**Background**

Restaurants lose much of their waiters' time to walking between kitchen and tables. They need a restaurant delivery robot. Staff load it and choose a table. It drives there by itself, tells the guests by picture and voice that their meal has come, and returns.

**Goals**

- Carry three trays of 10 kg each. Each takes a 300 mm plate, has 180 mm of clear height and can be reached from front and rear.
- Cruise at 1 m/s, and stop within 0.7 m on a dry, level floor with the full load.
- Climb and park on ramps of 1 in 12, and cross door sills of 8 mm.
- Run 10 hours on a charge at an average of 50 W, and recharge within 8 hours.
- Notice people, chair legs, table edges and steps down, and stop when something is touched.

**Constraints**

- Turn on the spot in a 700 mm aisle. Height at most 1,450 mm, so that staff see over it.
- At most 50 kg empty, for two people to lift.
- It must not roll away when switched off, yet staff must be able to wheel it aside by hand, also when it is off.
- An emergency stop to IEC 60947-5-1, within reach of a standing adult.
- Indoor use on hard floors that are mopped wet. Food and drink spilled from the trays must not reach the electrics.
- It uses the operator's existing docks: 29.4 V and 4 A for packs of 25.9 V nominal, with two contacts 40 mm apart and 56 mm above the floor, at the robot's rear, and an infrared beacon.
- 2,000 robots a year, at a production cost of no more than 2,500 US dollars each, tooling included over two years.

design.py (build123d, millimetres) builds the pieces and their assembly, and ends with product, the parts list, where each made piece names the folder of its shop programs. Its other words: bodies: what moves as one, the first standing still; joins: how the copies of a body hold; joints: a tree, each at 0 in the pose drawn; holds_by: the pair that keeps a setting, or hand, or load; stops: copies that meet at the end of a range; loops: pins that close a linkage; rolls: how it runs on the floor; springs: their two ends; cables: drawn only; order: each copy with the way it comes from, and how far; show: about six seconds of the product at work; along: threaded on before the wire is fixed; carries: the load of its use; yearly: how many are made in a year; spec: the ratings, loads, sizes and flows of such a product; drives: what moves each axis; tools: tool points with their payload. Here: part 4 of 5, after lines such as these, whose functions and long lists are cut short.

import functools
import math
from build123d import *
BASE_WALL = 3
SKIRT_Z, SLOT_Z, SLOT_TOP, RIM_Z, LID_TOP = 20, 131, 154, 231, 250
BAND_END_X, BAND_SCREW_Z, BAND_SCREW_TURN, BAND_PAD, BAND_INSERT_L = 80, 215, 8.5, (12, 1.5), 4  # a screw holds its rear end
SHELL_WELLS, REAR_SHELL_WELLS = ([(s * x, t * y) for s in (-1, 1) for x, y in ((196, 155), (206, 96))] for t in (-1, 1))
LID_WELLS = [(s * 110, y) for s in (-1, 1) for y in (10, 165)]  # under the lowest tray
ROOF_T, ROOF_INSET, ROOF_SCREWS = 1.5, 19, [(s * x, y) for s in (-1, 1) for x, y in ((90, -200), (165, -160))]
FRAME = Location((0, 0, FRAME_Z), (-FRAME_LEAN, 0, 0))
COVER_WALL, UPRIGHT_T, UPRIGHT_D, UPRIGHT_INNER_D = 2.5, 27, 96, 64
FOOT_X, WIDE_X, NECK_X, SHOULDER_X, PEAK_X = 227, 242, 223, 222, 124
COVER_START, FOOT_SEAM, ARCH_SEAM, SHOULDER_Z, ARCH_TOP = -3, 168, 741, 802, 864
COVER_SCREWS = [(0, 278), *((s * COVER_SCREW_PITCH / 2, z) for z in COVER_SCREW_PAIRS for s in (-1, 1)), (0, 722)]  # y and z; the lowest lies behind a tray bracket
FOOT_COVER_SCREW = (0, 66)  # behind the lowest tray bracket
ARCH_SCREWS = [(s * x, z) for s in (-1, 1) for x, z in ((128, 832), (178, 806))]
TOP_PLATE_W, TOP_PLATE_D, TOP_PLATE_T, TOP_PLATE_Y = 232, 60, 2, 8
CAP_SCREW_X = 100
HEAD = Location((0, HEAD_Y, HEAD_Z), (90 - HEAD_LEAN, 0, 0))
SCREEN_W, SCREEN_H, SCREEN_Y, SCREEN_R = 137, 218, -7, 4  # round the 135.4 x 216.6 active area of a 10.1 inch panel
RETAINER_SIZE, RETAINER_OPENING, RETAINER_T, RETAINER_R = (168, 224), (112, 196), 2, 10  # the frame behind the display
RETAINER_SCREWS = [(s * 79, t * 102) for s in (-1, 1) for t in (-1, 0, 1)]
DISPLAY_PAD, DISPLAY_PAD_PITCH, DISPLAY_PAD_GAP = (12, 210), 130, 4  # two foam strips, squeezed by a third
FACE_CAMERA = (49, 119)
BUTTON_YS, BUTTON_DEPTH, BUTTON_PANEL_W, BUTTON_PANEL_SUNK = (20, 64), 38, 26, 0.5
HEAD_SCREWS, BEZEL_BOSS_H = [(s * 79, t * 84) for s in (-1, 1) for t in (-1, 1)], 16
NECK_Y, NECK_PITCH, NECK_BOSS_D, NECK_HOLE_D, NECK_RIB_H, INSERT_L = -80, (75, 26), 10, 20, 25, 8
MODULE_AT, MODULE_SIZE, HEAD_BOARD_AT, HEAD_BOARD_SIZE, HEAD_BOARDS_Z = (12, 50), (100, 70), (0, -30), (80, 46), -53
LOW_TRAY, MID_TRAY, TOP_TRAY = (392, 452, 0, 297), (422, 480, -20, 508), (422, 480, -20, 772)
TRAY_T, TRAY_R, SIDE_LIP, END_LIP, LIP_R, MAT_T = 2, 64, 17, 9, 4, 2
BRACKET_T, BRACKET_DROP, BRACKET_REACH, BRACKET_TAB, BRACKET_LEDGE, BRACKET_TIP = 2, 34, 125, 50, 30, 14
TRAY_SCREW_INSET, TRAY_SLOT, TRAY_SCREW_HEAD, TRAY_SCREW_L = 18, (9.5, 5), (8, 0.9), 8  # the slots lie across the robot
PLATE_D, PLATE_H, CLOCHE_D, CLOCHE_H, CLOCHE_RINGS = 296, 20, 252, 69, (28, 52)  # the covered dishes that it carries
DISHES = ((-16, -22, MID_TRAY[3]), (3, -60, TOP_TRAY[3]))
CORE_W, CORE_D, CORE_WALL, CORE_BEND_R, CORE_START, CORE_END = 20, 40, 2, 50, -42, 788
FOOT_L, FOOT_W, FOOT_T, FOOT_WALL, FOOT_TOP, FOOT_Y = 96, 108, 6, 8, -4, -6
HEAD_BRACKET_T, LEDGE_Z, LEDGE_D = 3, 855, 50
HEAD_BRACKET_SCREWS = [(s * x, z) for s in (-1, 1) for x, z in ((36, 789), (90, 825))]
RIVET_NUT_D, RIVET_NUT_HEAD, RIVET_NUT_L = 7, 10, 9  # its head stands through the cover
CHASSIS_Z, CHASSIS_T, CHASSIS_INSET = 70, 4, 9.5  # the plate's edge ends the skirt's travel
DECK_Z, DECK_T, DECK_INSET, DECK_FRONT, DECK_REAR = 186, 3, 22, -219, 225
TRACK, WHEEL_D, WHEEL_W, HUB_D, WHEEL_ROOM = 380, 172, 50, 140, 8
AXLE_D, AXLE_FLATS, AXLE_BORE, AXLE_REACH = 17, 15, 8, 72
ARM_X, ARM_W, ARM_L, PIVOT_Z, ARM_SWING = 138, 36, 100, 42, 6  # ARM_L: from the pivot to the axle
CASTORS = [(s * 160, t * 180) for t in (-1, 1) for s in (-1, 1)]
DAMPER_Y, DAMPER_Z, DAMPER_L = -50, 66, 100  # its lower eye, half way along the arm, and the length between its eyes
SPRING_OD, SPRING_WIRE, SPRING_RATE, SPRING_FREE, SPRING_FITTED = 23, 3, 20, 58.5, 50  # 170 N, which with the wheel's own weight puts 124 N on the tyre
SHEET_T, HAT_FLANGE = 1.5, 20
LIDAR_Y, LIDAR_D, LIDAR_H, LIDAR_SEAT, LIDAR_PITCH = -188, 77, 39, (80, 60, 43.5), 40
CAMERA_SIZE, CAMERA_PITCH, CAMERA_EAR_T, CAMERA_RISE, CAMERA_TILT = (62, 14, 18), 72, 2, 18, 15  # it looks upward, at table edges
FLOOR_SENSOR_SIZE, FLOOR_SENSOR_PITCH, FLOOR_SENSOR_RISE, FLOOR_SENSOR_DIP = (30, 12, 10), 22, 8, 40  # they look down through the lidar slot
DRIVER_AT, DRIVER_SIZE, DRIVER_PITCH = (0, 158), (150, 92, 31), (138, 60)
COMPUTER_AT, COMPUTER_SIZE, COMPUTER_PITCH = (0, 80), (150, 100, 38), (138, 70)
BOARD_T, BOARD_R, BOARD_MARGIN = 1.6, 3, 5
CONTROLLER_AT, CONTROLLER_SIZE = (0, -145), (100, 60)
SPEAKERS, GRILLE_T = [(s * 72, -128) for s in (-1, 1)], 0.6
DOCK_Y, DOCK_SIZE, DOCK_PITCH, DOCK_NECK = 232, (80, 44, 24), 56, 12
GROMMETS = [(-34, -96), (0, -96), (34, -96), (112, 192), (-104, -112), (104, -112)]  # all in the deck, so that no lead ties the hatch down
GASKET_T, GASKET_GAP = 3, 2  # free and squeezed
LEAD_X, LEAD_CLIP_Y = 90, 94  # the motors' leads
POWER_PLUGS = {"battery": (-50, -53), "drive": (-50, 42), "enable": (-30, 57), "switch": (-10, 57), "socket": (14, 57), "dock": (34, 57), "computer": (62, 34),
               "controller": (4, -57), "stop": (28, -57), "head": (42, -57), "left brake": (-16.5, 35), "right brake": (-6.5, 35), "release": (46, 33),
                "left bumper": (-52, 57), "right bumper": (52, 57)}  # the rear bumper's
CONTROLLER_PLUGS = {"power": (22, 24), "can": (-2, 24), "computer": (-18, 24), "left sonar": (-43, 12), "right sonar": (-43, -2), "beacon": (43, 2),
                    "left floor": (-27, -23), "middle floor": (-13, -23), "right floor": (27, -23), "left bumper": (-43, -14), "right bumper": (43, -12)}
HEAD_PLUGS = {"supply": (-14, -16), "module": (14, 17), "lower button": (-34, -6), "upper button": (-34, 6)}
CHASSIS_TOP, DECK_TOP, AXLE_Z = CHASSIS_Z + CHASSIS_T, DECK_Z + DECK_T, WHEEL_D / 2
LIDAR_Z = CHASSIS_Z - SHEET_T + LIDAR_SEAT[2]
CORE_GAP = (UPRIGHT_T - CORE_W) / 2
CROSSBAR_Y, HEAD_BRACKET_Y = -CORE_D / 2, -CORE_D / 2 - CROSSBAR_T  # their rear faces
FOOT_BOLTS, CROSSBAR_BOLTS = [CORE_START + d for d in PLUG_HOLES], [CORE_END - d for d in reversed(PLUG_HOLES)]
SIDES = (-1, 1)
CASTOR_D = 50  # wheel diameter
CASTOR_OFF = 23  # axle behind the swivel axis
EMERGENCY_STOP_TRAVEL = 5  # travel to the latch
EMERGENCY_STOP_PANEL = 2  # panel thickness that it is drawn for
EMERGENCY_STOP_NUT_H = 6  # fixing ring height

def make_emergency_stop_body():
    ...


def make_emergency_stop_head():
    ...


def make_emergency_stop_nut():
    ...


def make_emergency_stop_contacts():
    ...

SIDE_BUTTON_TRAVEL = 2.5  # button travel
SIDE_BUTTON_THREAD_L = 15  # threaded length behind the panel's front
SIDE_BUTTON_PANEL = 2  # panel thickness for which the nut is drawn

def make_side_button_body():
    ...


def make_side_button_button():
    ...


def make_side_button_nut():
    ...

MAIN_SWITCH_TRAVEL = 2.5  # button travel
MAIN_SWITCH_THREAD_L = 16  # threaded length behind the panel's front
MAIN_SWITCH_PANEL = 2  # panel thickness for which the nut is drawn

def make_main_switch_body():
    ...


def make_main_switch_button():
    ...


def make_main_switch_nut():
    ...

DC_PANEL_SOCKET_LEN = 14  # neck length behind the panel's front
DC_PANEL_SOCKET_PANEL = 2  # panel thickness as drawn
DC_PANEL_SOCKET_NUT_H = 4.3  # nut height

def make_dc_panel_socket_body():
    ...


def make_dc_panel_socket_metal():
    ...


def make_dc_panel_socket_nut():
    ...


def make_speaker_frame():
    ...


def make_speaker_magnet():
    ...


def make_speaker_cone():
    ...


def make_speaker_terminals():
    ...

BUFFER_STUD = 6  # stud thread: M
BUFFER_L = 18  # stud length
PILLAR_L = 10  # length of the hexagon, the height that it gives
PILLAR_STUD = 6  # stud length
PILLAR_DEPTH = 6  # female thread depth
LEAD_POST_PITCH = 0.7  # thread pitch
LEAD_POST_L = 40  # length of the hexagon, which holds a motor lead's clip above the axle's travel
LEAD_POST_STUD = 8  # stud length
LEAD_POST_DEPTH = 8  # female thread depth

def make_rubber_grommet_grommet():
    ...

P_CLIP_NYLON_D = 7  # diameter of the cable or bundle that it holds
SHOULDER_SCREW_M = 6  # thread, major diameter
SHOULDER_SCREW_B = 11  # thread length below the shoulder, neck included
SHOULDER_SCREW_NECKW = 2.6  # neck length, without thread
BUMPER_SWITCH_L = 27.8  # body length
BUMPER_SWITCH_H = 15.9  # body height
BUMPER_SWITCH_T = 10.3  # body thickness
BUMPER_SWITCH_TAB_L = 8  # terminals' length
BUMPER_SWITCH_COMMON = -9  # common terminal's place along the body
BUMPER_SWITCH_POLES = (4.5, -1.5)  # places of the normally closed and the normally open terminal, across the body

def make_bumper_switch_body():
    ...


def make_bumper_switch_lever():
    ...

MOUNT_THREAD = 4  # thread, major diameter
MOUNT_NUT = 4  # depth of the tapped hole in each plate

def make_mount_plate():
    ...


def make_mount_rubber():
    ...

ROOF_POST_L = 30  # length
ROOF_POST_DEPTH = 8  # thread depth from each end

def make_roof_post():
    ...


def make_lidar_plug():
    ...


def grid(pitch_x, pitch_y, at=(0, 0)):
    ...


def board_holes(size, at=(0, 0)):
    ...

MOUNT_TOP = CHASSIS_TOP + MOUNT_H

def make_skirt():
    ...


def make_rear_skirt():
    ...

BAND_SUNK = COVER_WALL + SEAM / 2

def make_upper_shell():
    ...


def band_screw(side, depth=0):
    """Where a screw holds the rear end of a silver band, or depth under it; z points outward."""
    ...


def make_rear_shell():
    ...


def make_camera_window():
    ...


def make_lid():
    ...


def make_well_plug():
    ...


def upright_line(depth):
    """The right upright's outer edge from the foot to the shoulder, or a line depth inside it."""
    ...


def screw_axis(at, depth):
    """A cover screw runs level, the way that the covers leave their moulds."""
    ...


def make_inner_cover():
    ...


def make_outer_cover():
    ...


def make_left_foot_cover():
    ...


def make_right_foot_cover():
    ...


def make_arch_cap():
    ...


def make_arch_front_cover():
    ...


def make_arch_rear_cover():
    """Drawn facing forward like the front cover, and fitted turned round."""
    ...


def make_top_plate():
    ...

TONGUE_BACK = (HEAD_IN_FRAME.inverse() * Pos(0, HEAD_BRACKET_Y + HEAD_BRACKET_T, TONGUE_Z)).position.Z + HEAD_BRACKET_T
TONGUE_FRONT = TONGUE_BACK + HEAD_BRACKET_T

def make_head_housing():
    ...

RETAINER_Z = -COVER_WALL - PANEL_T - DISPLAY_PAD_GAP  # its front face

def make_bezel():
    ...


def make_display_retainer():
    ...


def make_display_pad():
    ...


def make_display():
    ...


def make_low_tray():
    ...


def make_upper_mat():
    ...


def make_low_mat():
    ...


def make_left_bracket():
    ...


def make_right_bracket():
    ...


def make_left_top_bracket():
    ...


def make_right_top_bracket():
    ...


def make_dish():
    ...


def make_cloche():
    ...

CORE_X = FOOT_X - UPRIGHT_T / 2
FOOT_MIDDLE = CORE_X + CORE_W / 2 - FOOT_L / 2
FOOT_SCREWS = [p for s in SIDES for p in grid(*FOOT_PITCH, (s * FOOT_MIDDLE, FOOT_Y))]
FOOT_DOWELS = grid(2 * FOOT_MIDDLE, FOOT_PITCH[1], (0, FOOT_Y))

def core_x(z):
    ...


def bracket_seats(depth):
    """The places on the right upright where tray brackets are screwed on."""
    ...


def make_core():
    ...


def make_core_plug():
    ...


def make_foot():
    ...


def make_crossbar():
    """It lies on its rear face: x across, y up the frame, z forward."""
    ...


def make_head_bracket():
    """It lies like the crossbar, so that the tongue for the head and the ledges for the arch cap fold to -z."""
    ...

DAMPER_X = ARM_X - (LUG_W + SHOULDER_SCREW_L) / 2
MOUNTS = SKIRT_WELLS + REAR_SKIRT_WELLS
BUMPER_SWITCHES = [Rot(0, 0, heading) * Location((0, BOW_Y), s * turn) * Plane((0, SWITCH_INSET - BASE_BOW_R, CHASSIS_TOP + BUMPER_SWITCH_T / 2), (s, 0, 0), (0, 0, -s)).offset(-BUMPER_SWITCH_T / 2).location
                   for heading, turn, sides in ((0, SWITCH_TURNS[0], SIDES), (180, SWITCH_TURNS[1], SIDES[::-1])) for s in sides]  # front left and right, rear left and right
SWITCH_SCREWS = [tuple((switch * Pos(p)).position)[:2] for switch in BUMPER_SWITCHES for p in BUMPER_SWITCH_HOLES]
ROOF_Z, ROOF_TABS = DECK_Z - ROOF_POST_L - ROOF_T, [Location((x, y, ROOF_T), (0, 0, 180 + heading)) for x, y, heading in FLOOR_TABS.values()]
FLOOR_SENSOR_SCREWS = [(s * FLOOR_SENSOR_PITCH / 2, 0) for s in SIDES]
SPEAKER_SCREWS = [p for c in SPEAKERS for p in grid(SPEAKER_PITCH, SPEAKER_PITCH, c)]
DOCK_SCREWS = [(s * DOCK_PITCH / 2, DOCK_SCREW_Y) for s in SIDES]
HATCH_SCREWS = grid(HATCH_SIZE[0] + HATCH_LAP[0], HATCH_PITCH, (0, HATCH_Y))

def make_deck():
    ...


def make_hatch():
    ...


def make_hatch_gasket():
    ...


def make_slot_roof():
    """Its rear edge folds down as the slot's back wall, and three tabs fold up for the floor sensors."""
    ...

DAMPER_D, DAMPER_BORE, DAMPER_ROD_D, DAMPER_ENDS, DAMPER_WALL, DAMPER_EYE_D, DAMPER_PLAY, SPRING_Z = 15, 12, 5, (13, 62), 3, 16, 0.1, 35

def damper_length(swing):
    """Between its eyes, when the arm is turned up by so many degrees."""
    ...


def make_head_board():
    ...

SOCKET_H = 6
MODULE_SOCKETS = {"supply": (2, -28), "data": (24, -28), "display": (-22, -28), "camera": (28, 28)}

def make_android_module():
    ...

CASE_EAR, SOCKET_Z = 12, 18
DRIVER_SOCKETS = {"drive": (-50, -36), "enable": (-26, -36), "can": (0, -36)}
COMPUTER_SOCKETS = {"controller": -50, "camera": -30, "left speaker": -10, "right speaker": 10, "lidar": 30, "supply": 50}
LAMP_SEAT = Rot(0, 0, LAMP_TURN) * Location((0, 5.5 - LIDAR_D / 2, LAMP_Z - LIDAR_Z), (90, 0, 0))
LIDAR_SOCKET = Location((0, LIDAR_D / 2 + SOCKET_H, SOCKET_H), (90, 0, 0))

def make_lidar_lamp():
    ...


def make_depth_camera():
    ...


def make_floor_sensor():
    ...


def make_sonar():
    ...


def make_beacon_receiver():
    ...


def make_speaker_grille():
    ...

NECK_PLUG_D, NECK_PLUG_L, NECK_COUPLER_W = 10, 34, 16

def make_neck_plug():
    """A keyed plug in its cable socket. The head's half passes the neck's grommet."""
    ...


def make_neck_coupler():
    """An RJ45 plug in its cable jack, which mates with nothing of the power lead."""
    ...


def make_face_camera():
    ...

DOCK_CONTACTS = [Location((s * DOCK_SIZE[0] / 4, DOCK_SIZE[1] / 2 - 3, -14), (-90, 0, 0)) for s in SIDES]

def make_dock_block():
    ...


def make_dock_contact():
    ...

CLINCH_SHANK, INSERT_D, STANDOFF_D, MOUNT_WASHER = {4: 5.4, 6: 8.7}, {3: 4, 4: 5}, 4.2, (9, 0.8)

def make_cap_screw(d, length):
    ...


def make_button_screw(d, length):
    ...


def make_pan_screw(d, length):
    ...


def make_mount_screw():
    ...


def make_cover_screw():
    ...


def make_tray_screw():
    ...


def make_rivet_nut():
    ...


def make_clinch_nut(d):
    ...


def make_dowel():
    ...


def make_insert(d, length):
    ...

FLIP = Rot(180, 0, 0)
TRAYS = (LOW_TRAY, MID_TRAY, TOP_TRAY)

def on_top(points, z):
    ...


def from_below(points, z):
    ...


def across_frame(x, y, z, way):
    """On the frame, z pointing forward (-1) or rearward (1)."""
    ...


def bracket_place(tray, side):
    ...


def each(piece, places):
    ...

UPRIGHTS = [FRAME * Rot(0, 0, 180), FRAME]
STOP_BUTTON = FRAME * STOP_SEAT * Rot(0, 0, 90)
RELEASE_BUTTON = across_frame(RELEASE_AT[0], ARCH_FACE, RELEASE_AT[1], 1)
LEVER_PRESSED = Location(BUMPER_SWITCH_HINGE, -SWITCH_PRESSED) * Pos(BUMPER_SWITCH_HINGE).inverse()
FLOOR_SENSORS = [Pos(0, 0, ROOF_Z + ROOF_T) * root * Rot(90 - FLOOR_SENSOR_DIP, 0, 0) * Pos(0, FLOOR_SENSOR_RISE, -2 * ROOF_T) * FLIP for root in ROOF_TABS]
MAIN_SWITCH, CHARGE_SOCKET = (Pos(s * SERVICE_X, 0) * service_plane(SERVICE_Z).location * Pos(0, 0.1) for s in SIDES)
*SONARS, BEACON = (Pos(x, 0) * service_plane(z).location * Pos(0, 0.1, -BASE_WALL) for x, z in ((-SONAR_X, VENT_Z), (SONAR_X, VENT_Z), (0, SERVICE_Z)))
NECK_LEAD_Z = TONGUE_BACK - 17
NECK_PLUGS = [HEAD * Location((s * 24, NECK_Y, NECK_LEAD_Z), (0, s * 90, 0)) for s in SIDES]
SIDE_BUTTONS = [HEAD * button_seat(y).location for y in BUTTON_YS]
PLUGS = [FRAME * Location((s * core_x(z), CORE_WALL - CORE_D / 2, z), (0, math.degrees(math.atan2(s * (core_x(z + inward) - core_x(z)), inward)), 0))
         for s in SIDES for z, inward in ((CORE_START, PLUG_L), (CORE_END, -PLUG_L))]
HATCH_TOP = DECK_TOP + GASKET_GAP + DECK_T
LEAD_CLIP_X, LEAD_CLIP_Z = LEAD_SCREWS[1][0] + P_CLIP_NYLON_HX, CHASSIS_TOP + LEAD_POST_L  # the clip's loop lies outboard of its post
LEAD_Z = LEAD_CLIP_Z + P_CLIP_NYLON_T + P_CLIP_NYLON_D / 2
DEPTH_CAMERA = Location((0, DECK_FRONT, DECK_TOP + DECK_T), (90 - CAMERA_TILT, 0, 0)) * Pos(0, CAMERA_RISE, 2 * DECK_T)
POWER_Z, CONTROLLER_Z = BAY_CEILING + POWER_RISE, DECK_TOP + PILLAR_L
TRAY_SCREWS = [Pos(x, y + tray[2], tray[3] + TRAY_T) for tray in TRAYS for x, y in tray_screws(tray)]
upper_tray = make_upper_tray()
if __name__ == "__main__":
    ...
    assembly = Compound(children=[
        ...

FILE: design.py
        Pos(0, LIDAR_Y, LIDAR_Z) * LAMP_SEAT * make_lidar_lamp(),  # Lidar lamp-1
        Pos(0, LIDAR_Y, LIDAR_Z) * LIDAR_SOCKET * make_lidar_plug(),  # Lidar plug-1
        *each(make_pan_screw(3, 6), from_below(grid(LIDAR_PITCH, LIDAR_PITCH, (0, LIDAR_Y)), LIDAR_Z - SHEET_T)),  # Lidar screw
        *each(make_speaker_frame(), from_below(SPEAKERS, CHASSIS_Z)),  # Speaker frame
        *each(make_speaker_magnet(), from_below(SPEAKERS, CHASSIS_Z)),  # Speaker magnet
        *each(make_speaker_cone(), from_below(SPEAKERS, CHASSIS_Z)),  # Speaker cone
        *each(make_speaker_terminals(), from_below(SPEAKERS, CHASSIS_Z)),  # Speaker terminals
        *each(make_speaker_grille(), from_below(SPEAKERS, CHASSIS_Z - 0.8)),  # Speaker grille
        *each(make_pan_screw(3, 6), from_below(SPEAKER_SCREWS, CHASSIS_Z - 0.8 - GRILLE_T)),  # Speaker screw
        Pos(0, DOCK_Y, CHASSIS_Z) * make_dock_block(),  # Dock block-1
        *each(make_dock_contact(), [Pos(0, DOCK_Y, CHASSIS_Z) * place for place in DOCK_CONTACTS]),  # Dock contact
        *each(make_cap_screw(4, 30), from_below(DOCK_SCREWS, CHASSIS_Z - DOCK_SIZE[2])),  # Dock screw
        Pos() * make_skirt(),  # Skirt-1
        Pos() * make_rear_skirt(),  # Rear skirt-1
        *each(make_mount_rubber(), on_top(MOUNTS, CHASSIS_TOP)),  # Skirt mount
        *each(make_mount_plate(), on_top(MOUNTS, CHASSIS_TOP) + from_below(MOUNTS, MOUNT_TOP)),  # Mount plate
        *each(make_pan_screw(4, 6), on_top(MOUNTS, MOUNT_TOP + BASE_WALL)),  # Skirt screw
        *each(make_mount_screw(), from_below(MOUNTS, CHASSIS_Z)),  # Mount screw
        *each(make_bumper_switch_body(), BUMPER_SWITCHES),  # Bumper switch
        *each(make_bumper_switch_lever(), [switch * LEVER_PRESSED for switch in BUMPER_SWITCHES]),  # Bumper switch lever
        *each(make_pan_screw(3, 16), on_top(SWITCH_SCREWS, CHASSIS_TOP + BUMPER_SWITCH_T)),  # Switch screw
        *each(make_pan_screw(3, 8), on_top(SHELL_WELLS + REAR_SHELL_WELLS + LID_WELLS, DECK_TOP + BASE_WALL)),  # Shell screw
        Pos(0, 0, ROOF_Z) * make_slot_roof(),  # Slot roof-1
        *each(make_roof_post(), on_top(ROOF_SCREWS, ROOF_Z + ROOF_T)),  # Roof post
        *each(make_pan_screw(3, 8), from_below(ROOF_SCREWS, ROOF_Z) + on_top(ROOF_SCREWS, DECK_TOP)),  # Roof screw
        *each(make_floor_sensor(), FLOOR_SENSORS),  # Floor sensor
        *each(make_pan_screw(3, 6), [sensor * p for sensor in FLOOR_SENSORS for p in from_below(FLOOR_SENSOR_SCREWS, -ROOF_T)]),  # Floor sensor screw
        Pos(0, 0, DECK_Z) * make_deck(),  # Deck-1
        *each(make_clinch_nut(6), from_below(FOOT_SCREWS, DECK_Z)),  # Clinch nut
        *each(make_dowel(), on_top(FOOT_DOWELS, DECK_Z)),  # Foot dowel
        Pos(0, 0, DECK_TOP) * make_hatch_gasket(),  # Hatch gasket-1
        Pos(0, 0, DECK_TOP + GASKET_GAP) * make_hatch(),  # Hatch-1
        *each(make_pan_screw(3, 8), on_top(HATCH_SCREWS, HATCH_TOP)),  # Hatch screw
        *each(make_rubber_grommet_grommet(), [*on_top(GROMMETS, DECK_TOP), HEAD * Pos(0, NECK_Y, TONGUE_FRONT)]),  # Grommet
        DEPTH_CAMERA * make_depth_camera(),  # Depth camera-1
        *each(make_pan_screw(3, 6), [DEPTH_CAMERA * Pos(s * CAMERA_PITCH / 2, 0, CAMERA_EAR_T) for s in SIDES]),  # Camera screw
        Pos() * make_upper_shell(),  # Upper shell-1
        Pos() * make_rear_shell(),  # Rear shell-1
        *each(make_insert(3, BAND_INSERT_L), [band_screw(s, BAND_SUNK) for s in SIDES]),  # Band insert
        *each(make_button_screw(3, 6), [band_screw(s) for s in SIDES]),  # Band screw
        Pos() * make_camera_window(),  # Camera window-1
        MAIN_SWITCH * make_main_switch_body(),  # Main switch-1
        MAIN_SWITCH * make_main_switch_button(),  # Main switch button-1
        MAIN_SWITCH * Pos(0, 0, MAIN_SWITCH_PANEL - BASE_WALL) * make_main_switch_nut(),  # Main switch nut-1
        CHARGE_SOCKET * make_dc_panel_socket_body(),  # Charge socket-1
        CHARGE_SOCKET * make_dc_panel_socket_metal(),  # Charge socket contacts-1
        CHARGE_SOCKET * Pos(0, 0, DC_PANEL_SOCKET_PANEL - BASE_WALL) * make_dc_panel_socket_nut(),  # Charge socket nut-1
        *each(make_sonar(), SONARS),  # Rear sonar
        BEACON * make_beacon_receiver(),  # Beacon receiver-1
        Pos() * make_lid(),  # Lid-1
        *each(make_well_plug(), on_top(LID_WELLS, LID_TOP)),  # Well plug
        *each(make_foot(), [Pos(s * FOOT_MIDDLE, FOOT_Y, DECK_TOP) for s in SIDES]),  # Upright foot
        *each(make_cap_screw(6, 16), on_top(FOOT_SCREWS, DECK_TOP + FOOT_T)),  # Foot screw
        *each(make_core(), UPRIGHTS),  # Upright core
        *each(make_core_plug(), PLUGS),  # Core plug
        *each(make_button_screw(6, 25), [across_frame(s * CORE_X, -CORE_D / 2 - FOOT_WALL, z, -1) for s in SIDES for z in FOOT_BOLTS]),  # Core screw
        *each(make_rivet_nut(), [upright * seat for upright in UPRIGHTS for seat in bracket_seats(UPRIGHT_T - CORE_GAP)]),  # Rivet nut
        *each(make_inner_cover(), UPRIGHTS),  # Inner cover
        *each(make_outer_cover(), UPRIGHTS),  # Outer cover
        Pos() * make_left_foot_cover(),  # Left foot cover-1
        Pos() * make_right_foot_cover(),  # Right foot cover-1
        *each(make_cover_screw(), [upright * screw_axis(at, UPRIGHT_T - 0.2).location for upright in UPRIGHTS for at in (FOOT_COVER_SCREW, *COVER_SCREWS)]),  # Cover screw
        across_frame(0, CROSSBAR_Y, 0, -1) * make_crossbar(),  # Crossbar-1
        *each(make_button_screw(6, 25), [across_frame(s * core_x(z), HEAD_BRACKET_Y, z, -1) for s in SIDES for z in CROSSBAR_BOLTS]),  # Crossbar screw
        across_frame(0, HEAD_BRACKET_Y, 0, -1) * make_head_bracket(),  # Head bracket-1
        *each(make_button_screw(5, 12), [across_frame(x, HEAD_BRACKET_Y - HEAD_BRACKET_T, z, -1) for x, z in HEAD_BRACKET_SCREWS]),  # Head bracket screw
        FRAME * make_arch_cap(),  # Arch cap-1
        *each(make_pan_screw(3, 8), [FRAME * Pos(s * CAP_SCREW_X, TOP_PLATE_Y, LEDGE_Z + BASE_WALL) for s in SIDES]),  # Arch cap screw
        FRAME * Pos(0, 0, ARCH_TOP) * make_top_plate(),  # Top plate-1
        STOP_BUTTON * make_emergency_stop_body(),  # Stop button body-1
        STOP_BUTTON * make_emergency_stop_head(),  # Stop button head-1
        STOP_BUTTON * Pos(0, 0, EMERGENCY_STOP_PANEL - COVER_WALL) * make_emergency_stop_nut(),  # Stop button nut-1
        STOP_BUTTON * make_emergency_stop_contacts(),  # Stop button contacts-1
        FRAME * make_arch_front_cover(),  # Arch front cover-1
        UPRIGHTS[0] * make_arch_rear_cover(),  # Arch rear cover-1
        RELEASE_BUTTON * make_side_button_body(),  # Release button body-1
        RELEASE_BUTTON * make_side_button_button(),  # Release button-1
        RELEASE_BUTTON * Pos(0, 0, SIDE_BUTTON_PANEL - COVER_WALL) * make_side_button_nut(),  # Release button nut-1
        *each(make_pan_screw(3.5, 19), [across_frame(x, CROSSBAR_Y + COVER_WALL, z, 1) for x, z in ARCH_SCREWS]),  # Arch screw
        HEAD * make_head_housing(),  # Head housing-1
        HEAD * make_bezel(),  # Bezel-1
        HEAD * Pos(0, SCREEN_Y) * make_display(),  # Display-1
        *each(make_display_pad(), [HEAD * Pos(s * DISPLAY_PAD_PITCH / 2, 0, RETAINER_Z) for s in SIDES]),  # Display pad
        HEAD * Pos(0, 0, RETAINER_Z - RETAINER_T) * make_display_retainer(),  # Display retainer-1
        *each(make_pan_screw(2.9, 9.5), [HEAD * p for p in from_below(RETAINER_SCREWS, RETAINER_Z - RETAINER_T)]),  # Retainer screw
        HEAD * Pos(*FACE_CAMERA, -COVER_WALL) * make_face_camera(),  # Face camera-1
        HEAD * Pos(*MODULE_AT, HEAD_BOARDS_Z) * make_android_module(),  # Android module-1
        HEAD * Pos(*HEAD_BOARD_AT, HEAD_BOARDS_Z) * make_head_board(),  # Head board-1
        *each(make_pan_screw(2.9, 9.5), [HEAD * p for p in on_top(board_holes(MODULE_SIZE, MODULE_AT) + board_holes(HEAD_BOARD_SIZE, HEAD_BOARD_AT), HEAD_BOARDS_Z + BOARD_T)]),  # Head board screw
        *each(make_side_button_body(), SIDE_BUTTONS),  # Side button body
        *each(make_side_button_button(), SIDE_BUTTONS),  # Side button
        *each(make_side_button_nut(), [place * Pos(0, 0, SIDE_BUTTON_PANEL + BUTTON_PANEL_SUNK - COVER_WALL) for place in SIDE_BUTTONS]),  # Side button nut
        *each(make_pan_screw(3.5, 13), [HEAD * p for p in from_below(HEAD_SCREWS, -BEZEL_BOSS_H - COVER_WALL)]),  # Bezel screw
        *each(make_insert(4, INSERT_L), [HEAD * p for p in from_below(grid(*NECK_PITCH, (0, NECK_Y)), TONGUE_FRONT)]),  # Insert
        *each(make_cap_screw(4, 10), [HEAD * p for p in from_below(grid(*NECK_PITCH, (0, NECK_Y)), TONGUE_BACK)]),  # Neck screw
        NECK_PLUGS[0] * make_neck_plug(),  # Neck plug-1
        NECK_PLUGS[1] * make_neck_coupler(),  # Neck coupler-1
        Pos(0, *LOW_TRAY[2:]) * make_low_tray(),  # Low tray-1
        Pos(0, *MID_TRAY[2:]) * upper_tray,  # Middle tray-1
        Pos(0, *TOP_TRAY[2:]) * upper_tray,  # Top tray-1
        *each(make_left_bracket(), [bracket_place(tray, -1) for tray in TRAYS[:2]]),  # Left bracket
        *each(make_right_bracket(), [bracket_place(tray, 1) for tray in TRAYS[:2]]),  # Right bracket
        bracket_place(TOP_TRAY, -1) * make_left_top_bracket(),  # Left top bracket-1
        bracket_place(TOP_TRAY, 1) * make_right_top_bracket(),  # Right top bracket-1
        *each(make_tray_screw(), TRAY_SCREWS),  # Tray screw
        *each(make_clinch_nut(4), [screw * Pos(0, 0, -TRAY_T - BRACKET_T) * FLIP for screw in TRAY_SCREWS]),  # Tray nut
        *each(make_button_screw(5, 16), [upright * seat for seat in bracket_seats(UPRIGHT_T + BRACKET_T) for upright in UPRIGHTS]),  # Bracket screw
        Pos(0, LOW_TRAY[2], LOW_TRAY[3] + TRAY_T) * make_low_mat(),  # Low mat-1
        *each(make_upper_mat(), [Pos(0, tray[2], tray[3] + TRAY_T) for tray in TRAYS[1:]]),  # Upper mat
        *each(make_dish(), [Pos(x, y, z + TRAY_T + MAT_T) for x, y, z in DISHES]),  # Dish
        *each(make_cloche(), [Pos(x, y, z + TRAY_T + MAT_T + PLATE_H - 2) for x, y, z in DISHES]),  # Dish cover
    ])


# ---------------------------------------------------------------- product
PITCH = {3: 0.5, 4: 0.7, 5: 0.8, 6: 1}
ABOVE, BELOW, FRONT, REAR, ACROSS = [0, 0, 1], [0, 0, -1], [0, -1, 0], [0, 1, 0], [1, 0, 0]
HANDS = ((1, -1, "left"), (2, 1, "right"))  # copy number, side, name


def spot(place, *at):
    return tuple((place * Pos(*at)).position)


def way(place, *direction):
    return tuple(Vector(spot(place, *direction)) - place.position)


def copies(name, last, first=1):
    return [f"{name}-{k}" for k in range(first, last + 1)]


def share(name, count, k):
    """The k-th lot of count copies."""
    return copies(name, k * count, (k - 1) * count + 1)


def made(folder, material, finish, **more):
    return {"folder": folder, "material": material, "finish": finish, **more}


def bought(name, material, finish, grams, threads=(), **more):
    return {"bought": name, "material": material, "finish": finish, "grams": grams, **({"threads": list(threads)} if threads else {}), **more}


def thread(male, d, start, end, at=(0, 0), pitch=None):
    return {"male": male, "d": d, "pitch": pitch or PITCH[d], "from": [*at, start], "to": [*at, end]}


def put(names, direction=None, travel=40):
    return {"put": [names] if isinstance(names, str) else names, **({"from": direction, "travel": travel} if direction else {})}


def group(name, direction, travel, *steps):
    return [{"group": name, "steps": list(steps)}, put(f"@{name}", direction, travel)]

def cable(d, *corners, finish="black rubber"):
    """A cable along straight runs, bent at four diameters' radius where there is room."""
    points = [Vector(c) for c in corners]
    runs = [b - a for a, b in zip(points, points[1:])]
    through = [["base", tuple(points[0]), tuple(runs[0].normalized())]]
    for k, (corner, a, b) in enumerate(zip(points[1:], runs, runs[1:])):
        cut = min(4 * d * math.tan(math.radians(a.get_angle(b)) / 2), a.length * (0.95 if k == 0 else 0.48), b.length * (0.95 if k == len(runs) - 2 else 0.48))
        through += [["base", tuple(corner - a.normalized() * cut), tuple(a.normalized())], ["base", tuple(corner + b.normalized() * cut), tuple(b.normalized())]]
    return {"d": d, "finish": finish, "through": [*through, ["base", tuple(points[-1]), tuple(runs[-1].normalized())]]}


def rise(at, start, end):
    return [(*at, start), (*at, end)]


def from_power(plug, z):
    return rise(POWER_PLUGS[plug], POWER_Z + BOARD_T, z)


def to_controller(plug, z):
    return rise([a + b for a, b in zip(CONTROLLER_AT, CONTROLLER_PLUGS[plug])], z, CONTROLLER_Z + BOARD_T)


def to_driver(socket, z):
    return rise([a + b for a, b in zip(DRIVER_AT, DRIVER_SOCKETS[socket])], z, CHASSIS_TOP + DRIVER_SIZE[2] + SOCKET_H)


def to_computer(socket, y):
    return [(COMPUTER_SOCKETS[socket], at, HATCH_TOP + SOCKET_Z) for at in (y, COMPUTER_AT[1] - COMPUTER_SIZE[1] / 2 - SOCKET_H)]


def motor_lead(side, hand):
    """It rises from the axle in a free bow, clear of the plate and the splash guard as the arm swings; a clip on a post holds the rest."""
    socket = (DRIVER_AT[1], CHASSIS_TOP + SOCKET_Z)
    run = [(TRACK / 2 - AXLE_REACH, 0, AXLE_Z), (LEAD_X, 0, AXLE_Z), (LEAD_X, LEAD_CLIP_Y - 46, LEAD_Z - 12), *((LEAD_CLIP_X, LEAD_CLIP_Y + s * 16, LEAD_Z) for s in SIDES),
           (LEAD_CLIP_X, *socket), (DRIVER_SIZE[0] / 2 - CASE_EAR + SOCKET_H, *socket)]
    lead = cable(P_CLIP_NYLON_D, *((side * x, y, z) for x, y, z in run))
    for point in lead["through"][:2]:
        point[0] = f"{hand} arm"
    return lead


def through_deck(grommet, lane, start, end):
    return rise(grid(5, 5, GROMMETS[grommet])[lane], start, end)


def floor_lead(name, sensor, side, lane):
    """From a sensor's end, over the slot roof and through the grommet on that side."""
    width, _, depth = FLOOR_SENSOR_SIZE
    return cable(3, *(spot(sensor, side * (width / 2 + reach), 0, depth / 2) for reach in (0, 20)), *through_deck(4 + (side > 0), lane, 164, 226 + 2 * lane), *to_controller(name, 226 + 2 * lane))


def switch_ends(k):
    """Where the leads leave a bumper switch: at the common and the normally closed terminal."""
    ends = ([(BUMPER_SWITCH_COMMON, -BUMPER_SWITCH_H / 2 - BUMPER_SWITCH_TAB_L - reach) for reach in (0, 14)],
            [(BUMPER_SWITCH_L / 2 + BUMPER_SWITCH_TAB_L + reach, BUMPER_SWITCH_POLES[0]) for reach in (0, 14)])
    return [[spot(BUMPER_SWITCHES[k - 1], *p, BUMPER_SWITCH_T / 2) for p in end] for end in ends]


def bumper_leads(k, side, hand):
    """From a front switch through the deck to the controller."""
    mid = BUMPER_SWITCH_T / 2
    return [cable(1.3, *end, (side * (106 + 2 * pin), -165, CHASSIS_TOP + mid), *through_deck(3 + k, 2 + side * pin, CHASSIS_TOP + mid, 216 + pin),
                  *((x, y + pin, z) for x, y, z in to_controller(f"{hand} bumper", 216 + pin))) for end, pin in zip(switch_ends(k), SIDES)]


def rear_bumper_leads(k, side, hand):
    """From a rear switch over the motor driver to the power board."""
    return [cable(1.3, *end, *((side * (x + 2 * pin), y, 130 + pin) for x, y in ((110, 188), (70, 150))),
                  *((x + side * pin, y, z) for x, y, z in from_power(f"{hand} bumper", 130 + pin)[::-1])) for end, pin in zip(switch_ends(k + 2), SIDES)]


def up_the_upright(side, lane, y):
    """From the deck, behind the foot, up the channel behind the core and into the arch."""
    entry, depth, behind, over = ((12.4, 14, 23.5, 792), (7.6, 9, 28, 793))[lane]
    line = [(FOOT_X - entry, 34.2, -28), (FOOT_X - entry, 34.2, 5), (FOOT_X - depth, behind, 45), *((x, behind, z) for x, z, _ in upright_line(depth)[1:-1]),
            (SHOULDER_X - depth, behind, over), (165, behind, over), (110, behind - 6, 806)]
    return [(side * (FOOT_X - entry), y, HATCH_TOP + SOCKET_Z), *(spot(FRAME, side * x, across, z) for x, across, z in line)]


def in_head(*points):
    return [spot(HEAD, *p) for p in points]


def to_neck_plug(side):
    return [spot(NECK_PLUGS[side > 0], 0, 0, NECK_PLUG_L + reach) for reach in (12, 0)]


def into_head(side, z):
    return [spot(NECK_PLUGS[side > 0]), *in_head((side * 2.6, NECK_Y, NECK_LEAD_Z), (side * 2.6, NECK_Y, z))]


def to_head_board(plug, z, pin=0):
    return in_head(*rise([sum(v) for v in zip(HEAD_BOARD_AT, HEAD_PLUGS[plug], (0, pin))], z, HEAD_BOARDS_Z + BOARD_T))


def to_module(socket, z):
    return in_head(*rise([a + b for a, b in zip(MODULE_AT, MODULE_SOCKETS[socket])], z, HEAD_BOARDS_Z + BOARD_T + SOCKET_H))


HUB_MOTOR = "servo hub motor 24 V 200 W, 172 mm tyre, 7 N m rated, 18 N m peak, 4096-count encoder, spring-applied 5 N m brake (24 V 15 W), IP65"
DAMPER = f"coil-over oil damper, 105 mm between 8 mm eyes, 15 mm stroke, 2 N s/mm, with a spring of {SPRING_RATE} N/mm, {SPRING_FREE} mm free"
MOUNT = "rubber buffer mount 15 x 15 M4, two tapped holes"
MICROSWITCH = "lever microswitch V3, long lever 50 mm, 5 A 250 V"
CASTOR = "swivel castor, top plate 60 x 60, 50 x 20 rubber, 40 kg"
LIDAR = "planar lidar 5 V 2 W, 30 m, class 1"
BUFFER = "rubber foot with stud 25 x 10, M6 x 18, 28 kg"
SPEAKER = "waterproof full-range loudspeaker 52 x 52 x 32, 8 ohm, 5 W"
STOP = "emergency stop button 22 mm, 40 mm head, twist release, 2 NC"
SWITCH = "panel push button 19 mm, momentary, flush, 5 A"
BUTTON = "panel push button 16 mm, momentary, flush, 3 A"
SOCKET = "DC barrel socket, panel 5.5 x 2.5, M12, 30 V 5 A"
DOCK = "two-pole charging contact block 30 V 10 A"
STEEL, EXTRUDED, ALLOY_SHEET = "mild steel S235", "aluminium 6063-T6", "aluminium 5052-H32"
BLACK, CHARCOAL, SILVER, RED = "#1a1a1c plastic", "#28282b plastic", "#b9bbc2 paint", "#b5231c"
FRAME_UP, FRAME_FRONT, FRAME_REAR = way(FRAME, 0, 0, 1), way(FRAME, 0, -1, 0), way(FRAME, 0, 1, 0)
FRAME_DOWN, HEAD_FRONT, HEAD_REAR = way(FRAME, 0, 0, -1), way(HEAD, 0, 0, 1), way(HEAD, 0, 0, -1)
REAR_SENSORS = [*copies("Rear sonar", 2), "Beacon receiver-1"]
TRAY_SETS = (("Low tray-1", ["Left bracket-1", "Right bracket-1"], "Low mat-1"), ("Middle tray-1", ["Left bracket-2", "Right bracket-2"], "Upper mat-1"),
             ("Top tray-1", ["Left top bracket-1", "Right top bracket-1"], "Upper mat-2"))


def hub_motor(k):
    return [f"Motor stator-{k}", f"Hub encoder-{k}", f"Hub brake-{k}", f"Motor rotor-{k}", f"Brake lining-{k}", f"Tyre-{k}", *share("Hub bearing", 2, k)]


def castor_steps(k):
    screws = share("Castor screw", 4, k)
    return [put([f"Castor {part}-{k}" for part in ("plate", "fork", "wheel")], BELOW, 70),
            *({"put": pair, "path": [[0, 0, -16], [side * 30, 0, 0]]} for side, pair in zip(SIDES, (screws[:2], screws[2:])))]


def drive_steps(k, side, hand):
    return [*group(f"{hand} drive", BELOW, 150,
                   put(f"Swing arm-{k}"), put(f"Pivot bush-{2 * k - 1}", [-1, 0, 0]), put(f"Pivot bush-{2 * k}", ACROSS),
                   put(hub_motor(k), ABOVE), put(f"Axle cap-{k}", ABOVE), put(share("Axle screw", 4, k), ABOVE),
                   put([f"Damper {part}-{k}" for part in ("body", "rod", "spring")], [-side, 0, 0]), put(f"Damper screw-{k}", [-side, 0, 0])),
            put(f"Pivot pin-{k}", [-side, 0, 0], 55), put(f"Circlip-{k}", [side, 0, 0], 5)]


def skirt_steps(k, skirt, direction, travel):
    mounts = (put([f"Skirt mount-{n}", f"Mount plate-{n}", f"Mount plate-{n + len(MOUNTS)}"], BELOW, 90) for n in range(4 * k - 3, 4 * k + 1))
    return [*group(skirt.lower(), direction, travel, put(f"{skirt}-1"), *mounts, put(share("Skirt screw", 4, k), ABOVE, 60)), put(share("Mount screw", 4, k), BELOW, 70)]


def upright_steps(k, side, hand):
    return group(f"{hand} upright", ABOVE, 80,
                 put(f"Upright core-{k}"), put(share("Rivet nut", 12, k), [-side, 0, 0]),
                 *(put(f"Core plug-{n}", way(PLUGS[n - 1], 0, 0, -1), 50) for n in (2 * k - 1, 2 * k)),
                 put(f"Upright foot-{k}", FRAME_DOWN, 60), put(share("Core screw", 2, k), FRAME_FRONT))


def cover_steps(k, side, hand):
    return [put(f"Inner cover-{k}", [-side, 0, 0], 60), put(f"{hand.title()} foot cover-1", [side, 0, 0], 150), put(f"Outer cover-{k}", [side, 0, 0], 60),
            put(share("Cover screw", len(COVER_SCREWS) + 1, k), [-side, 0, 0]), put(f"Band screw-{k}", way(band_screw(side), 0, 0, 1))]


def tray_steps(k, tray, brackets, mat):
    steps = []
    for (n, side, hand), bracket in zip(HANDS, brackets):
        steps += [*group(f"{hand} bracket {k}", [-side, 0, 0], 40, put(bracket), put(share("Tray nut", 2, 2 * k - 2 + n), BELOW)),
                  put(share("Bracket screw", 8, k)[n - 1::2], [-side, 0, 0])]
    return [*steps, {"put": [tray], "path": [[0, 0, 12], [0, -450, 0]]}, put(share("Tray screw", 4, k), ABOVE), put(mat, ABOVE, 30)]


product = {
    "name": "Three-tray restaurant delivery robot",
    "yearly": 2000,
    "pieces": {
        "Chassis plate": made("chassis_plate", STEEL, "zinc steel"),
        "Deck": made("deck", STEEL, "zinc steel"),
        "Hatch": made("hatch", STEEL, "zinc steel"),
        "Post": made("post", "free-cutting steel 11SMnPb30", "zinc steel"),
        "Clevis": made("clevis", STEEL, "zinc steel"),
        "Swing arm": made("swing_arm", "aluminium 6061-T6", "aluminium"),
        "Axle cap": made("axle_cap", STEEL, "zinc steel"),
        "Damper hanger": made("damper_hanger", STEEL, "zinc steel"),
        "Pivot pin": made("pivot_pin", "stainless steel 303", "stainless steel"),
        "Splash guard": made("splash_guard", ALLOY_SHEET, "aluminium"),
        "Hatch gasket": made("hatch_gasket", "foam", "dark grey foam"),  # closed-cell EPDM
        "Battery bay": made("battery_bay", "galvanised steel DX51D", "zinc steel"),
        "Battery pad": made("battery_pad", "foam", "dark grey foam"),
        "Lidar bracket": made("lidar_bracket", "galvanised steel DX51D", "zinc steel"),
        "Slot roof": made("slot_roof", ALLOY_SHEET, "black paint"),
        "Power board": made("power_board", "FR4", "green plastic"),
        "Controller board": made("controller_board", "FR4", "green plastic"),
        "Head board": made("head_board", "FR4", "green plastic"),
        "Skirt": made("skirt", "ABS", CHARCOAL),
        "Rear skirt": made("rear_skirt", "ABS", CHARCOAL),
        "Upper shell": made("upper_shell", "ABS", CHARCOAL),
        "Rear shell": made("rear_shell", "ABS", CHARCOAL),
        "Lid": made("lid", "ABS", BLACK),
        "Camera window": made("camera_window", "PC", "#08080c plastic"),  # black to the eye, clear to infrared
        "Upright foot": made("upright_foot", "aluminium 6061-T6", "aluminium"),
        "Upright core": made("upright_core", EXTRUDED, "aluminium"),
        "Core plug": made("core_plug", "aluminium 6061-T6", "aluminium"),
        "Crossbar": made("crossbar", "aluminium 6061-T6", "aluminium"),
        "Head bracket": made("head_bracket", STEEL, "zinc steel"),
        "Inner cover": made("inner_cover", "PC-ABS", CHARCOAL),
        "Outer cover": made("outer_cover", "PC-ABS", SILVER),
        "Left foot cover": made("left_foot_cover", "PC-ABS", SILVER),
        "Right foot cover": made("right_foot_cover", "PC-ABS", SILVER),
        "Arch cap": made("arch_cap", "PC-ABS", SILVER),
        "Arch front cover": made("arch_front_cover", "PC-ABS", CHARCOAL),
        "Arch rear cover": made("arch_rear_cover", "PC-ABS", CHARCOAL),
        "Top plate": made("top_plate", "acrylic", "#08080c plastic"),
        "Head housing": made("head_housing", "PC-ABS", "#6f727a paint"),
        "Bezel": made("bezel", "PC-ABS", "#0c0c12 plastic"),
        "Display retainer": made("display_retainer", ALLOY_SHEET, "aluminium"),
        "Display pad": made("display_pad", "foam", "dark grey foam"),
        "Low tray": made("low_tray", ALLOY_SHEET, "black paint"),
        "Middle tray": made("upper_tray", ALLOY_SHEET, "black paint"),
        "Top tray": made("upper_tray", ALLOY_SHEET, f"{RED} paint"),
        "Left bracket": made("left_bracket", STEEL, "black paint"),
        "Right bracket": made("right_bracket", STEEL, "black paint"),
        "Left top bracket": made("left_top_bracket", STEEL, "black paint"),
        "Right top bracket": made("right_top_bracket", STEEL, "black paint"),
        "Low mat": made("low_mat", "silicone", f"{RED} rubber"),
        "Upper mat": made("upper_mat", "silicone", f"{RED} rubber"),
        "Motor stator": bought(HUB_MOTOR, "steel", "steel", 1450),
        "Motor rotor": bought(HUB_MOTOR, "aluminium", "black paint", 1000),
        "Tyre": bought(HUB_MOTOR, "rubber", "dark grey rubber", 440),
        "Hub bearing": bought(HUB_MOTOR, "bearing steel", "steel", 39),
        "Hub encoder": bought(HUB_MOTOR, "FR4", "green plastic", 12),
        "Hub brake": bought(HUB_MOTOR, "steel", "steel", 430),
        "Brake lining": bought(HUB_MOTOR, "phenolic friction lining", "dark grey plastic", 30),
        "Damper body": bought(DAMPER, "aluminium", "aluminium", 23),
        "Damper rod": bought(DAMPER, "steel", "chrome", 42),
        "Damper spring": bought(DAMPER, "spring steel", "black paint", 24),
        "Damper screw": bought("shoulder screw 8 x 12, M6, ISO 7379, 12.9", "alloy steel 12.9", "blackened steel", 11.9, [thread(True, SHOULDER_SCREW_M, -SHOULDER_SCREW_NECKW, -SHOULDER_SCREW_B)]),
        "Skirt mount": bought(MOUNT, "rubber, 55 shore a", "black rubber", 2.4, flexible=True),
        "Mount plate": bought(MOUNT, "zinc steel", "zinc steel", 2.3, [thread(False, MOUNT_THREAD, 0, MOUNT_NUT)]),
        "Mount screw": bought("pan head screw M4 x 8 with captive washer 9 x 0.8", "zinc steel", "zinc steel", 2.2, [thread(True, MOUNT_THREAD, 0, MOUNT_WASHER[1] - CHASSIS_T - MOUNT_NUT)]),
        "Bumper switch": bought(MICROSWITCH, "pbt", "black plastic", 6.1),
        "Bumper switch lever": bought(MICROSWITCH, "stainless steel 304", "stainless steel", 1),
        "Castor plate": bought(CASTOR, "zinc steel", "zinc steel", 86),
        "Castor fork": bought(CASTOR, "zinc steel", "zinc steel", 93),
        "Castor wheel": bought(CASTOR, "rubber", "grey rubber", 33),
        "Buffer stud": bought(BUFFER, "zinc steel", "zinc steel", 9.86, [thread(True, BUFFER_STUD, 0, BUFFER_L)]),
        "Buffer": bought(BUFFER, "rubber", "black rubber", 4),
        "Pivot bush": bought("flanged plain bush 10 x 12 x 10, flange 18, plastic", "filled pa6 with solid lubricant", "dark grey plastic", 0.71),
        "Circlip": bought("shaft circlip DIN 471 10 x 1, groove 9.6 x 1.1", "spring steel", "blackened spring steel", 0.43, flexible=True),
        "Battery": bought("lithium-ion battery pack 25.9 V 24 Ah, 60 A peak, with thermistor and a protection board that cuts off on heat and overcurrent", "ABS", "blue plastic", 3400),
        "Motor driver": bought("two-channel servo driver 24 V, 15 A rated and 30 A peak a channel, CAN", "aluminium", "black paint", 430),
        "Computer": bought("fanless navigation computer 12 V 15 W with audio amplifier", "aluminium", "aluminium", 620),
        "Lidar": bought(LIDAR, "PC", "#101426 plastic", 190, [thread(False, 3, 0, 6, p) for p in grid(LIDAR_PITCH, LIDAR_PITCH)]),
        "Lidar lamp": bought(LIDAR, "PC", "#2a48ff plastic", 0.1),
        "Lidar plug": bought("USB-C plug of the lidar's lead, 5 V 3 A", "PVC", "black plastic", 3),
        "Floor sensor": bought("cased time-of-flight range sensor, 8 x 8 zones over 60 x 60 degrees, I2C, 5 V 0.3 W", "PC", "#08080c plastic", 6, [thread(False, 3, 0, 6, p) for p in FLOOR_SENSOR_SCREWS]),
        "Depth camera": bought("infrared depth camera, 100 x 80 degrees, USB 5 V 2 W", "aluminium", "black paint", 35),
        "Rear sonar": bought("sealed ultrasonic range sensor, 120 x 60 degrees, 5 V 0.1 W", "ABS", "black plastic", 8),
        "Beacon receiver": bought("two-channel infrared receiver for the dock's beacon, 3.3 V 0.01 W", "PC", "#08080c plastic", 6),
        "Neck plug": bought("M8 cable plug and socket, keyed, 4 poles, 30 V 4 A", "PA6", "black plastic", 6),
        "Neck coupler": bought("RJ45 cable plug and jack, Cat 5e", "ABS", "blue plastic", 8),
        "Face camera": bought("camera module 2 MP, 3.3 V 0.3 W", "PC", "black plastic", 2),
        "Display": bought("10.1 inch touch display 800 x 1280, 5 V 3 W", "glass", "#0a84ff plastic", 330),
        "Android module": bought("Android computer module 5 V 6 W with Wi-Fi aerial and heat sink", "FR4", "green plastic", 75),
        "Speaker frame": bought(SPEAKER, "zinc steel", "zinc steel", 67),
        "Speaker magnet": bought(SPEAKER, "hard ferrite", "black ferrite", 37),
        "Speaker cone": bought(SPEAKER, "PP", "black plastic", 1.4, flexible=True),
        "Speaker terminals": bought(SPEAKER, "tinned brass on fibre board", "tin", 0.4),
        "Speaker grille": bought("slotted steel grille for a 52 mm frame", "zinc steel", "black paint", 13),
        "Dock block": bought(DOCK, "PA6", "black plastic", 85),
        "Dock contact": bought(DOCK, "copper", "nickel", 13),
        "Main switch": bought(SWITCH, "stainless steel 304", "stainless steel", 21.6, [thread(True, 19, 0, -MAIN_SWITCH_THREAD_L, pitch=1)]),
        "Main switch button": bought(SWITCH, "stainless steel 304", "stainless steel", 3.6),
        "Main switch nut": bought(SWITCH, "nickel brass", "nickel", 4.2, [thread(False, 19, -MAIN_SWITCH_PANEL, -MAIN_SWITCH_PANEL - 3, pitch=1)]),
        **{name + part: entry for name in ("Side button", "Release button") for part, entry in (
            (" body", bought(BUTTON, "stainless steel 304", "blackened steel", 13.7, [thread(True, 16, 0, -SIDE_BUTTON_THREAD_L, pitch=1)])),
            ("", bought(BUTTON, "stainless steel 304", "stainless steel", 2.3)),
            (" nut", bought(BUTTON, "nickel brass", "nickel", 2.4, [thread(False, 16, -SIDE_BUTTON_PANEL, -SIDE_BUTTON_PANEL - 3, pitch=1)])))},
        "Charge socket": bought(SOCKET, "pa6, glass-filled", "black plastic", 2, [thread(True, 12, -DC_PANEL_SOCKET_LEN, 0, pitch=1)]),
        "Charge socket contacts": bought(SOCKET, "brass, nickel-plated", "nickel", 0.55),
        "Charge socket nut": bought(SOCKET, "brass, nickel-plated", "nickel", 2.1, [thread(False, 12, -DC_PANEL_SOCKET_PANEL - DC_PANEL_SOCKET_NUT_H, -DC_PANEL_SOCKET_PANEL, pitch=1)]),
        "Stop button body": bought(STOP, "pa6", "black plastic", 14, [thread(True, 22, -13, -0.5, pitch=1.5)]),
        "Stop button head": bought(STOP, "pa6", "red plastic", 14),
        "Stop button nut": bought(STOP, "pa6", "grey plastic", 4, [thread(False, 22, -EMERGENCY_STOP_PANEL - EMERGENCY_STOP_NUT_H, -EMERGENCY_STOP_PANEL, pitch=1.5)]),
        "Stop button contacts": bought(STOP, "pa6", "grey plastic", 28),
        "Grommet": bought("rubber grommet for a 20 mm hole, 20 x 15, 3 mm panel", "rubber", "black rubber", 2.17, flexible=True),
        "Well plug": bought("push-in rubber plug for a 12 mm hole", "rubber", "black rubber", 1.2),
        "Lead clip": bought("nylon P-clip 7 mm, 10 wide, M4, black", "pa6", "black plastic", 0.7, flexible=True),
        "Lead post": bought("male-female hexagon standoff M4 x 40 + 8, 7 across flats, brass", "brass", "brass", 14.43,
                            [thread(True, 4, -1.5 * LEAD_POST_PITCH, -LEAD_POST_STUD), thread(False, 4, LEAD_POST_L, LEAD_POST_L - LEAD_POST_DEPTH)]),
        "Pillar": bought("male-female hexagon standoff M3 x 10 + 6, 5.5 across flats, brass", "brass", "brass", 2.23, [thread(True, 3, -0.75, -PILLAR_STUD), thread(False, 3, PILLAR_L, PILLAR_L - PILLAR_DEPTH)]),
        "Roof post": bought("hexagon standoff M3 x 30, female-female, 5.5 across flats, brass", "brass", "brass", 5.93,
                            [thread(False, 3, 0, ROOF_POST_DEPTH), thread(False, 3, ROOF_POST_L, ROOF_POST_L - ROOF_POST_DEPTH)]),
        "Rivet nut": bought("blind rivet nut M5 with 3.5 mm spacer head, steel", "zinc steel", "zinc steel", 3, [thread(False, 5, -3, -RIVET_NUT_L)]),
        "Cover screw": bought("countersunk thread-forming screw for plastics 3 x 14", "steel", "blackened steel", 0.7, [thread(True, 3, -1.7, -14, pitch=-1.3)]),
        "Tray screw": bought("ultra-low head screw M4 x 8, head 8 x 0.9, A2", "stainless steel 304", "stainless steel", 1.1, [thread(True, 4, 0, -TRAY_SCREW_L)]),
        # Screws in tapped metal go in with medium thread locker; the axle screws are tightened to 3.5 N m.
        **{name: {"bought": size} for size, names in {
            "ISO4762 M6x16": ("Post screw", "Foot screw"), "ISO4762 M6x25": ("Axle screw",), "ISO2338 4x8": ("Clevis dowel", "Foot dowel"), "ISO7045 M4x6": ("Skirt screw",),
            "ISO4762 M4x10": ("Neck screw",), "ISO4762 M4x30": ("Dock screw",), "ISO7380 M6x14": ("Castor screw", "Clevis screw"), "ISO7380 M6x25": ("Core screw", "Crossbar screw"),
            "ISO7380 M5x16": ("Bracket screw",), "ISO7380 M5x12": ("Head bracket screw", "Hanger screw"), "ISO7380 M4x8": ("Bay screw", "Lidar bracket screw", "Lead clip screw"),
            "ISO7045 M3x6": ("Board screw", "Lidar screw", "Speaker screw", "Case screw", "Camera screw", "Floor sensor screw"), "ISO7045 M3x8": ("Shell screw", "Hatch screw", "Arch cap screw", "Roof screw"),
            "ISO7045 M3x16": ("Switch screw",), "ISO7380 M3x6": ("Band screw",),
            "TAPPING 2.9x9.5": ("Retainer screw", "Head board screw"), "TAPPING 3.5x13": ("Bezel screw",), "TAPPING 3.5x19": ("Arch screw",),
            "CLINCH M4": ("Tray nut",), "CLINCH M6": ("Clinch nut", "Chassis nut"), "STANDOFF M3x10": ("Standoff",),
            "INSERT M4x8": ("Insert",), "INSERT M3x4": ("Band insert",)}.items() for name in names},
        "Dish": bought("dinner plate 296 mm", "porcelain", "white paint", 700, prop=True),  # glazed
        "Dish cover": bought("plate cover 252 mm", "copolyester", "clear", 200, prop=True),
    },
    "bodies": {
        "base": ["Chassis plate-1"],  # with the skirt, whose give on its rubber mounts and against its switches' levers is no joint
        **{f"{hand} arm": [f"Swing arm-{k}", f"Axle cap-{k}", f"Damper screw-{k}", *share("Pivot bush", 2, k), *share("Axle screw", 4, k), *hub_motor(k)[:3]] for k, _, hand in HANDS},
        **{f"{hand} wheel": hub_motor(k)[3:] for k, _, hand in HANDS},
        **{f"{hand} damper {part}": [f"Damper {part}-{k}"] for k, _, hand in HANDS for part in ("body", "rod")},
        **{f"castor {part} {k}": [f"Castor {part}-{k}"] for k in range(1, 5) for part in ("fork", "wheel")},
        "stop button": ["Stop button head-1"], "main switch": ["Main switch button-1"], "lower button": ["Side button-1"], "upper button": ["Side button-2"],
        "release button": ["Release button-1"],
    },
    "joins": [
        *([bush, f"Swing arm-{k}", "press"] for k in (1, 2) for bush in share("Pivot bush", 2, k)),
        *([nut, f"Upright core-{k}", "crimp"] for k in (1, 2) for nut in share("Rivet nut", 12, k)),
        *([nut, "Deck-1", "press"] for nut in copies("Clinch nut", 8)),  # nuts and standoffs clinch themselves by a knurl and an undercut
        *([piece, "Chassis plate-1", "press"] for piece in copies("Chassis nut", 20) + copies("Clevis dowel", 4)),
        *([dowel, "Deck-1", "press"] for dowel in copies("Foot dowel", 4)),
        *([plug, "Lid-1", "press"] for plug in copies("Well plug", 4)),
        *([standoff, "Battery bay-1", "press"] for standoff in copies("Standoff", 4)),
        *([insert, "Head housing-1", "press"] for insert in copies("Insert", 4)),  # knurled and set hot
        *([insert, "Rear shell-1", "press"] for insert in copies("Band insert", 2)),
        *([nut, brackets[n // 2], "press"] for k, (_, brackets, _) in enumerate(TRAY_SETS, 1) for n, nut in enumerate(share("Tray nut", 4, k))),
        *([mat, tray, "rests"] for tray, _, mat in TRAY_SETS),
        *([f"Dish-{k}", f"Upper mat-{k}", "rests"] for k in (1, 2)), *([f"Dish cover-{k}", f"Dish-{k}", "rests"] for k in (1, 2)),
        *([f"Grommet-{k}", panel, "snap"] for k, panel in enumerate(["Deck-1"] * len(GROMMETS) + ["Head bracket-1"], 1)),  # folded to go in
        # Adhesive tape, whose thickness isn't drawn
        ["Battery pad-1", "Battery bay-1", "glue"], ["Camera window-1", "Upper shell-1", "glue"], ["Top plate-1", "Arch cap-1", "glue"],
        ["Display-1", "Bezel-1", "glue"], ["Face camera-1", "Bezel-1", "glue"], ["Hatch gasket-1", "Deck-1", "glue"],
        *([sensor, "Rear shell-1", "glue"] for sensor in REAR_SENSORS), *([pad, "Display retainer-1", "glue"] for pad in copies("Display pad", 2)),
    ],
    "joints": [
        *(joint for _, s, hand in HANDS for joint in (
            {"name": f"{hand} suspension", "type": "hinge", "on": "base", "moves": f"{hand} arm", "at": [s * ARM_X, -ARM_L, PIVOT_Z], "axis": ACROSS, "range": [-ARM_SWING, ARM_SWING],
             "holds_by": "load"},  # the floor sets the arm, against the damper's spring
            {"name": f"{hand} damper eye", "type": "hinge", "on": f"{hand} arm", "moves": f"{hand} damper body", "at": [s * DAMPER_X, DAMPER_Y, DAMPER_Z], "axis": ACROSS},
            {"name": f"{hand} damper stroke", "type": "slide", "on": f"{hand} damper body", "moves": f"{hand} damper rod", "at": [s * DAMPER_X, DAMPER_Y, DAMPER_Z + DAMPER_ENDS[1]], "axis": ABOVE,
             "range": [damper_length(swing) - DAMPER_L for swing in (ARM_SWING, -ARM_SWING)]},
            {"name": f"{hand} wheel", "type": "hinge", "on": f"{hand} arm", "moves": f"{hand} wheel", "at": [s * TRACK / 2, 0, AXLE_Z], "axis": ACROSS})),
        *(joint for k, (x, y) in enumerate(CASTORS, 1) for joint in (
            {"name": f"castor swivel {k}", "type": "hinge", "on": "base", "moves": f"castor fork {k}", "at": [x, y, CHASSIS_Z], "axis": ABOVE},
            {"name": f"castor wheel {k}", "type": "hinge", "on": f"castor fork {k}", "moves": f"castor wheel {k}", "at": [x, y + CASTOR_OFF, CASTOR_D / 2], "axis": ACROSS})),
        # Each button's spring, and the stop button's latch, is inside the bought unit.
        *({"name": name, "type": "slide", "on": "base", "moves": name, "at": spot(place), "axis": way(place, 0, 0, -1), "range": [0, travel]} for name, place, travel in (
            ("stop button", STOP_BUTTON, EMERGENCY_STOP_TRAVEL), ("main switch", MAIN_SWITCH, MAIN_SWITCH_TRAVEL),
            ("lower button", SIDE_BUTTONS[0], SIDE_BUTTON_TRAVEL), ("upper button", SIDE_BUTTONS[1], SIDE_BUTTON_TRAVEL), ("release button", RELEASE_BUTTON, SIDE_BUTTON_TRAVEL))),
    ],
    "loops": [{"between": [f"{hand} damper rod", "base"], "at": [s * DAMPER_X, DAMPER_Y, DAMPER_Z + DAMPER_L], "axis": ACROSS} for _, s, hand in HANDS],
    "springs": [{"copy": f"Damper spring-{k}", "from": [f"{hand} damper body", [s * DAMPER_X, DAMPER_Y, DAMPER_Z + SPRING_Z]],
                 "to": [f"{hand} damper rod", [s * DAMPER_X, DAMPER_Y, DAMPER_Z + SPRING_Z + SPRING_FITTED]]} for k, s, hand in HANDS],
    "stops": [{"joint": f"{hand} suspension", "at": at, "between": [f"{a}-{k}", f"{b}-{k}"]} for k, _, hand in HANDS
              for at, a, b in ((-ARM_SWING, "Damper rod", "Damper body"), (ARM_SWING, "Swing arm", "Buffer"))],
    "drives": [{"joint": f"{hand} wheel", "by": [f"Motor stator-{k}", f"Motor rotor-{k}"], "rated": 7, "peak": 18, "speed": 1500, "brake": True} for k, _, hand in HANDS],
    "rolls": {"along": FRONT, "wheels": [*([f"{hand} wheel", f"Tyre-{k}"] for k, _, hand in HANDS), *([f"castor wheel {k}", f"Castor wheel-{k}"] for k in range(1, 5))]},
    "tools": [{"on": name, "at": [0, tray[2], tray[3] + TRAY_T], "payload_kg": 10} for tray, (name, _, _) in zip(TRAYS, TRAY_SETS)],
    "carries": [{"on": [name], "newtons": 100} for name, _, _ in TRAY_SETS],
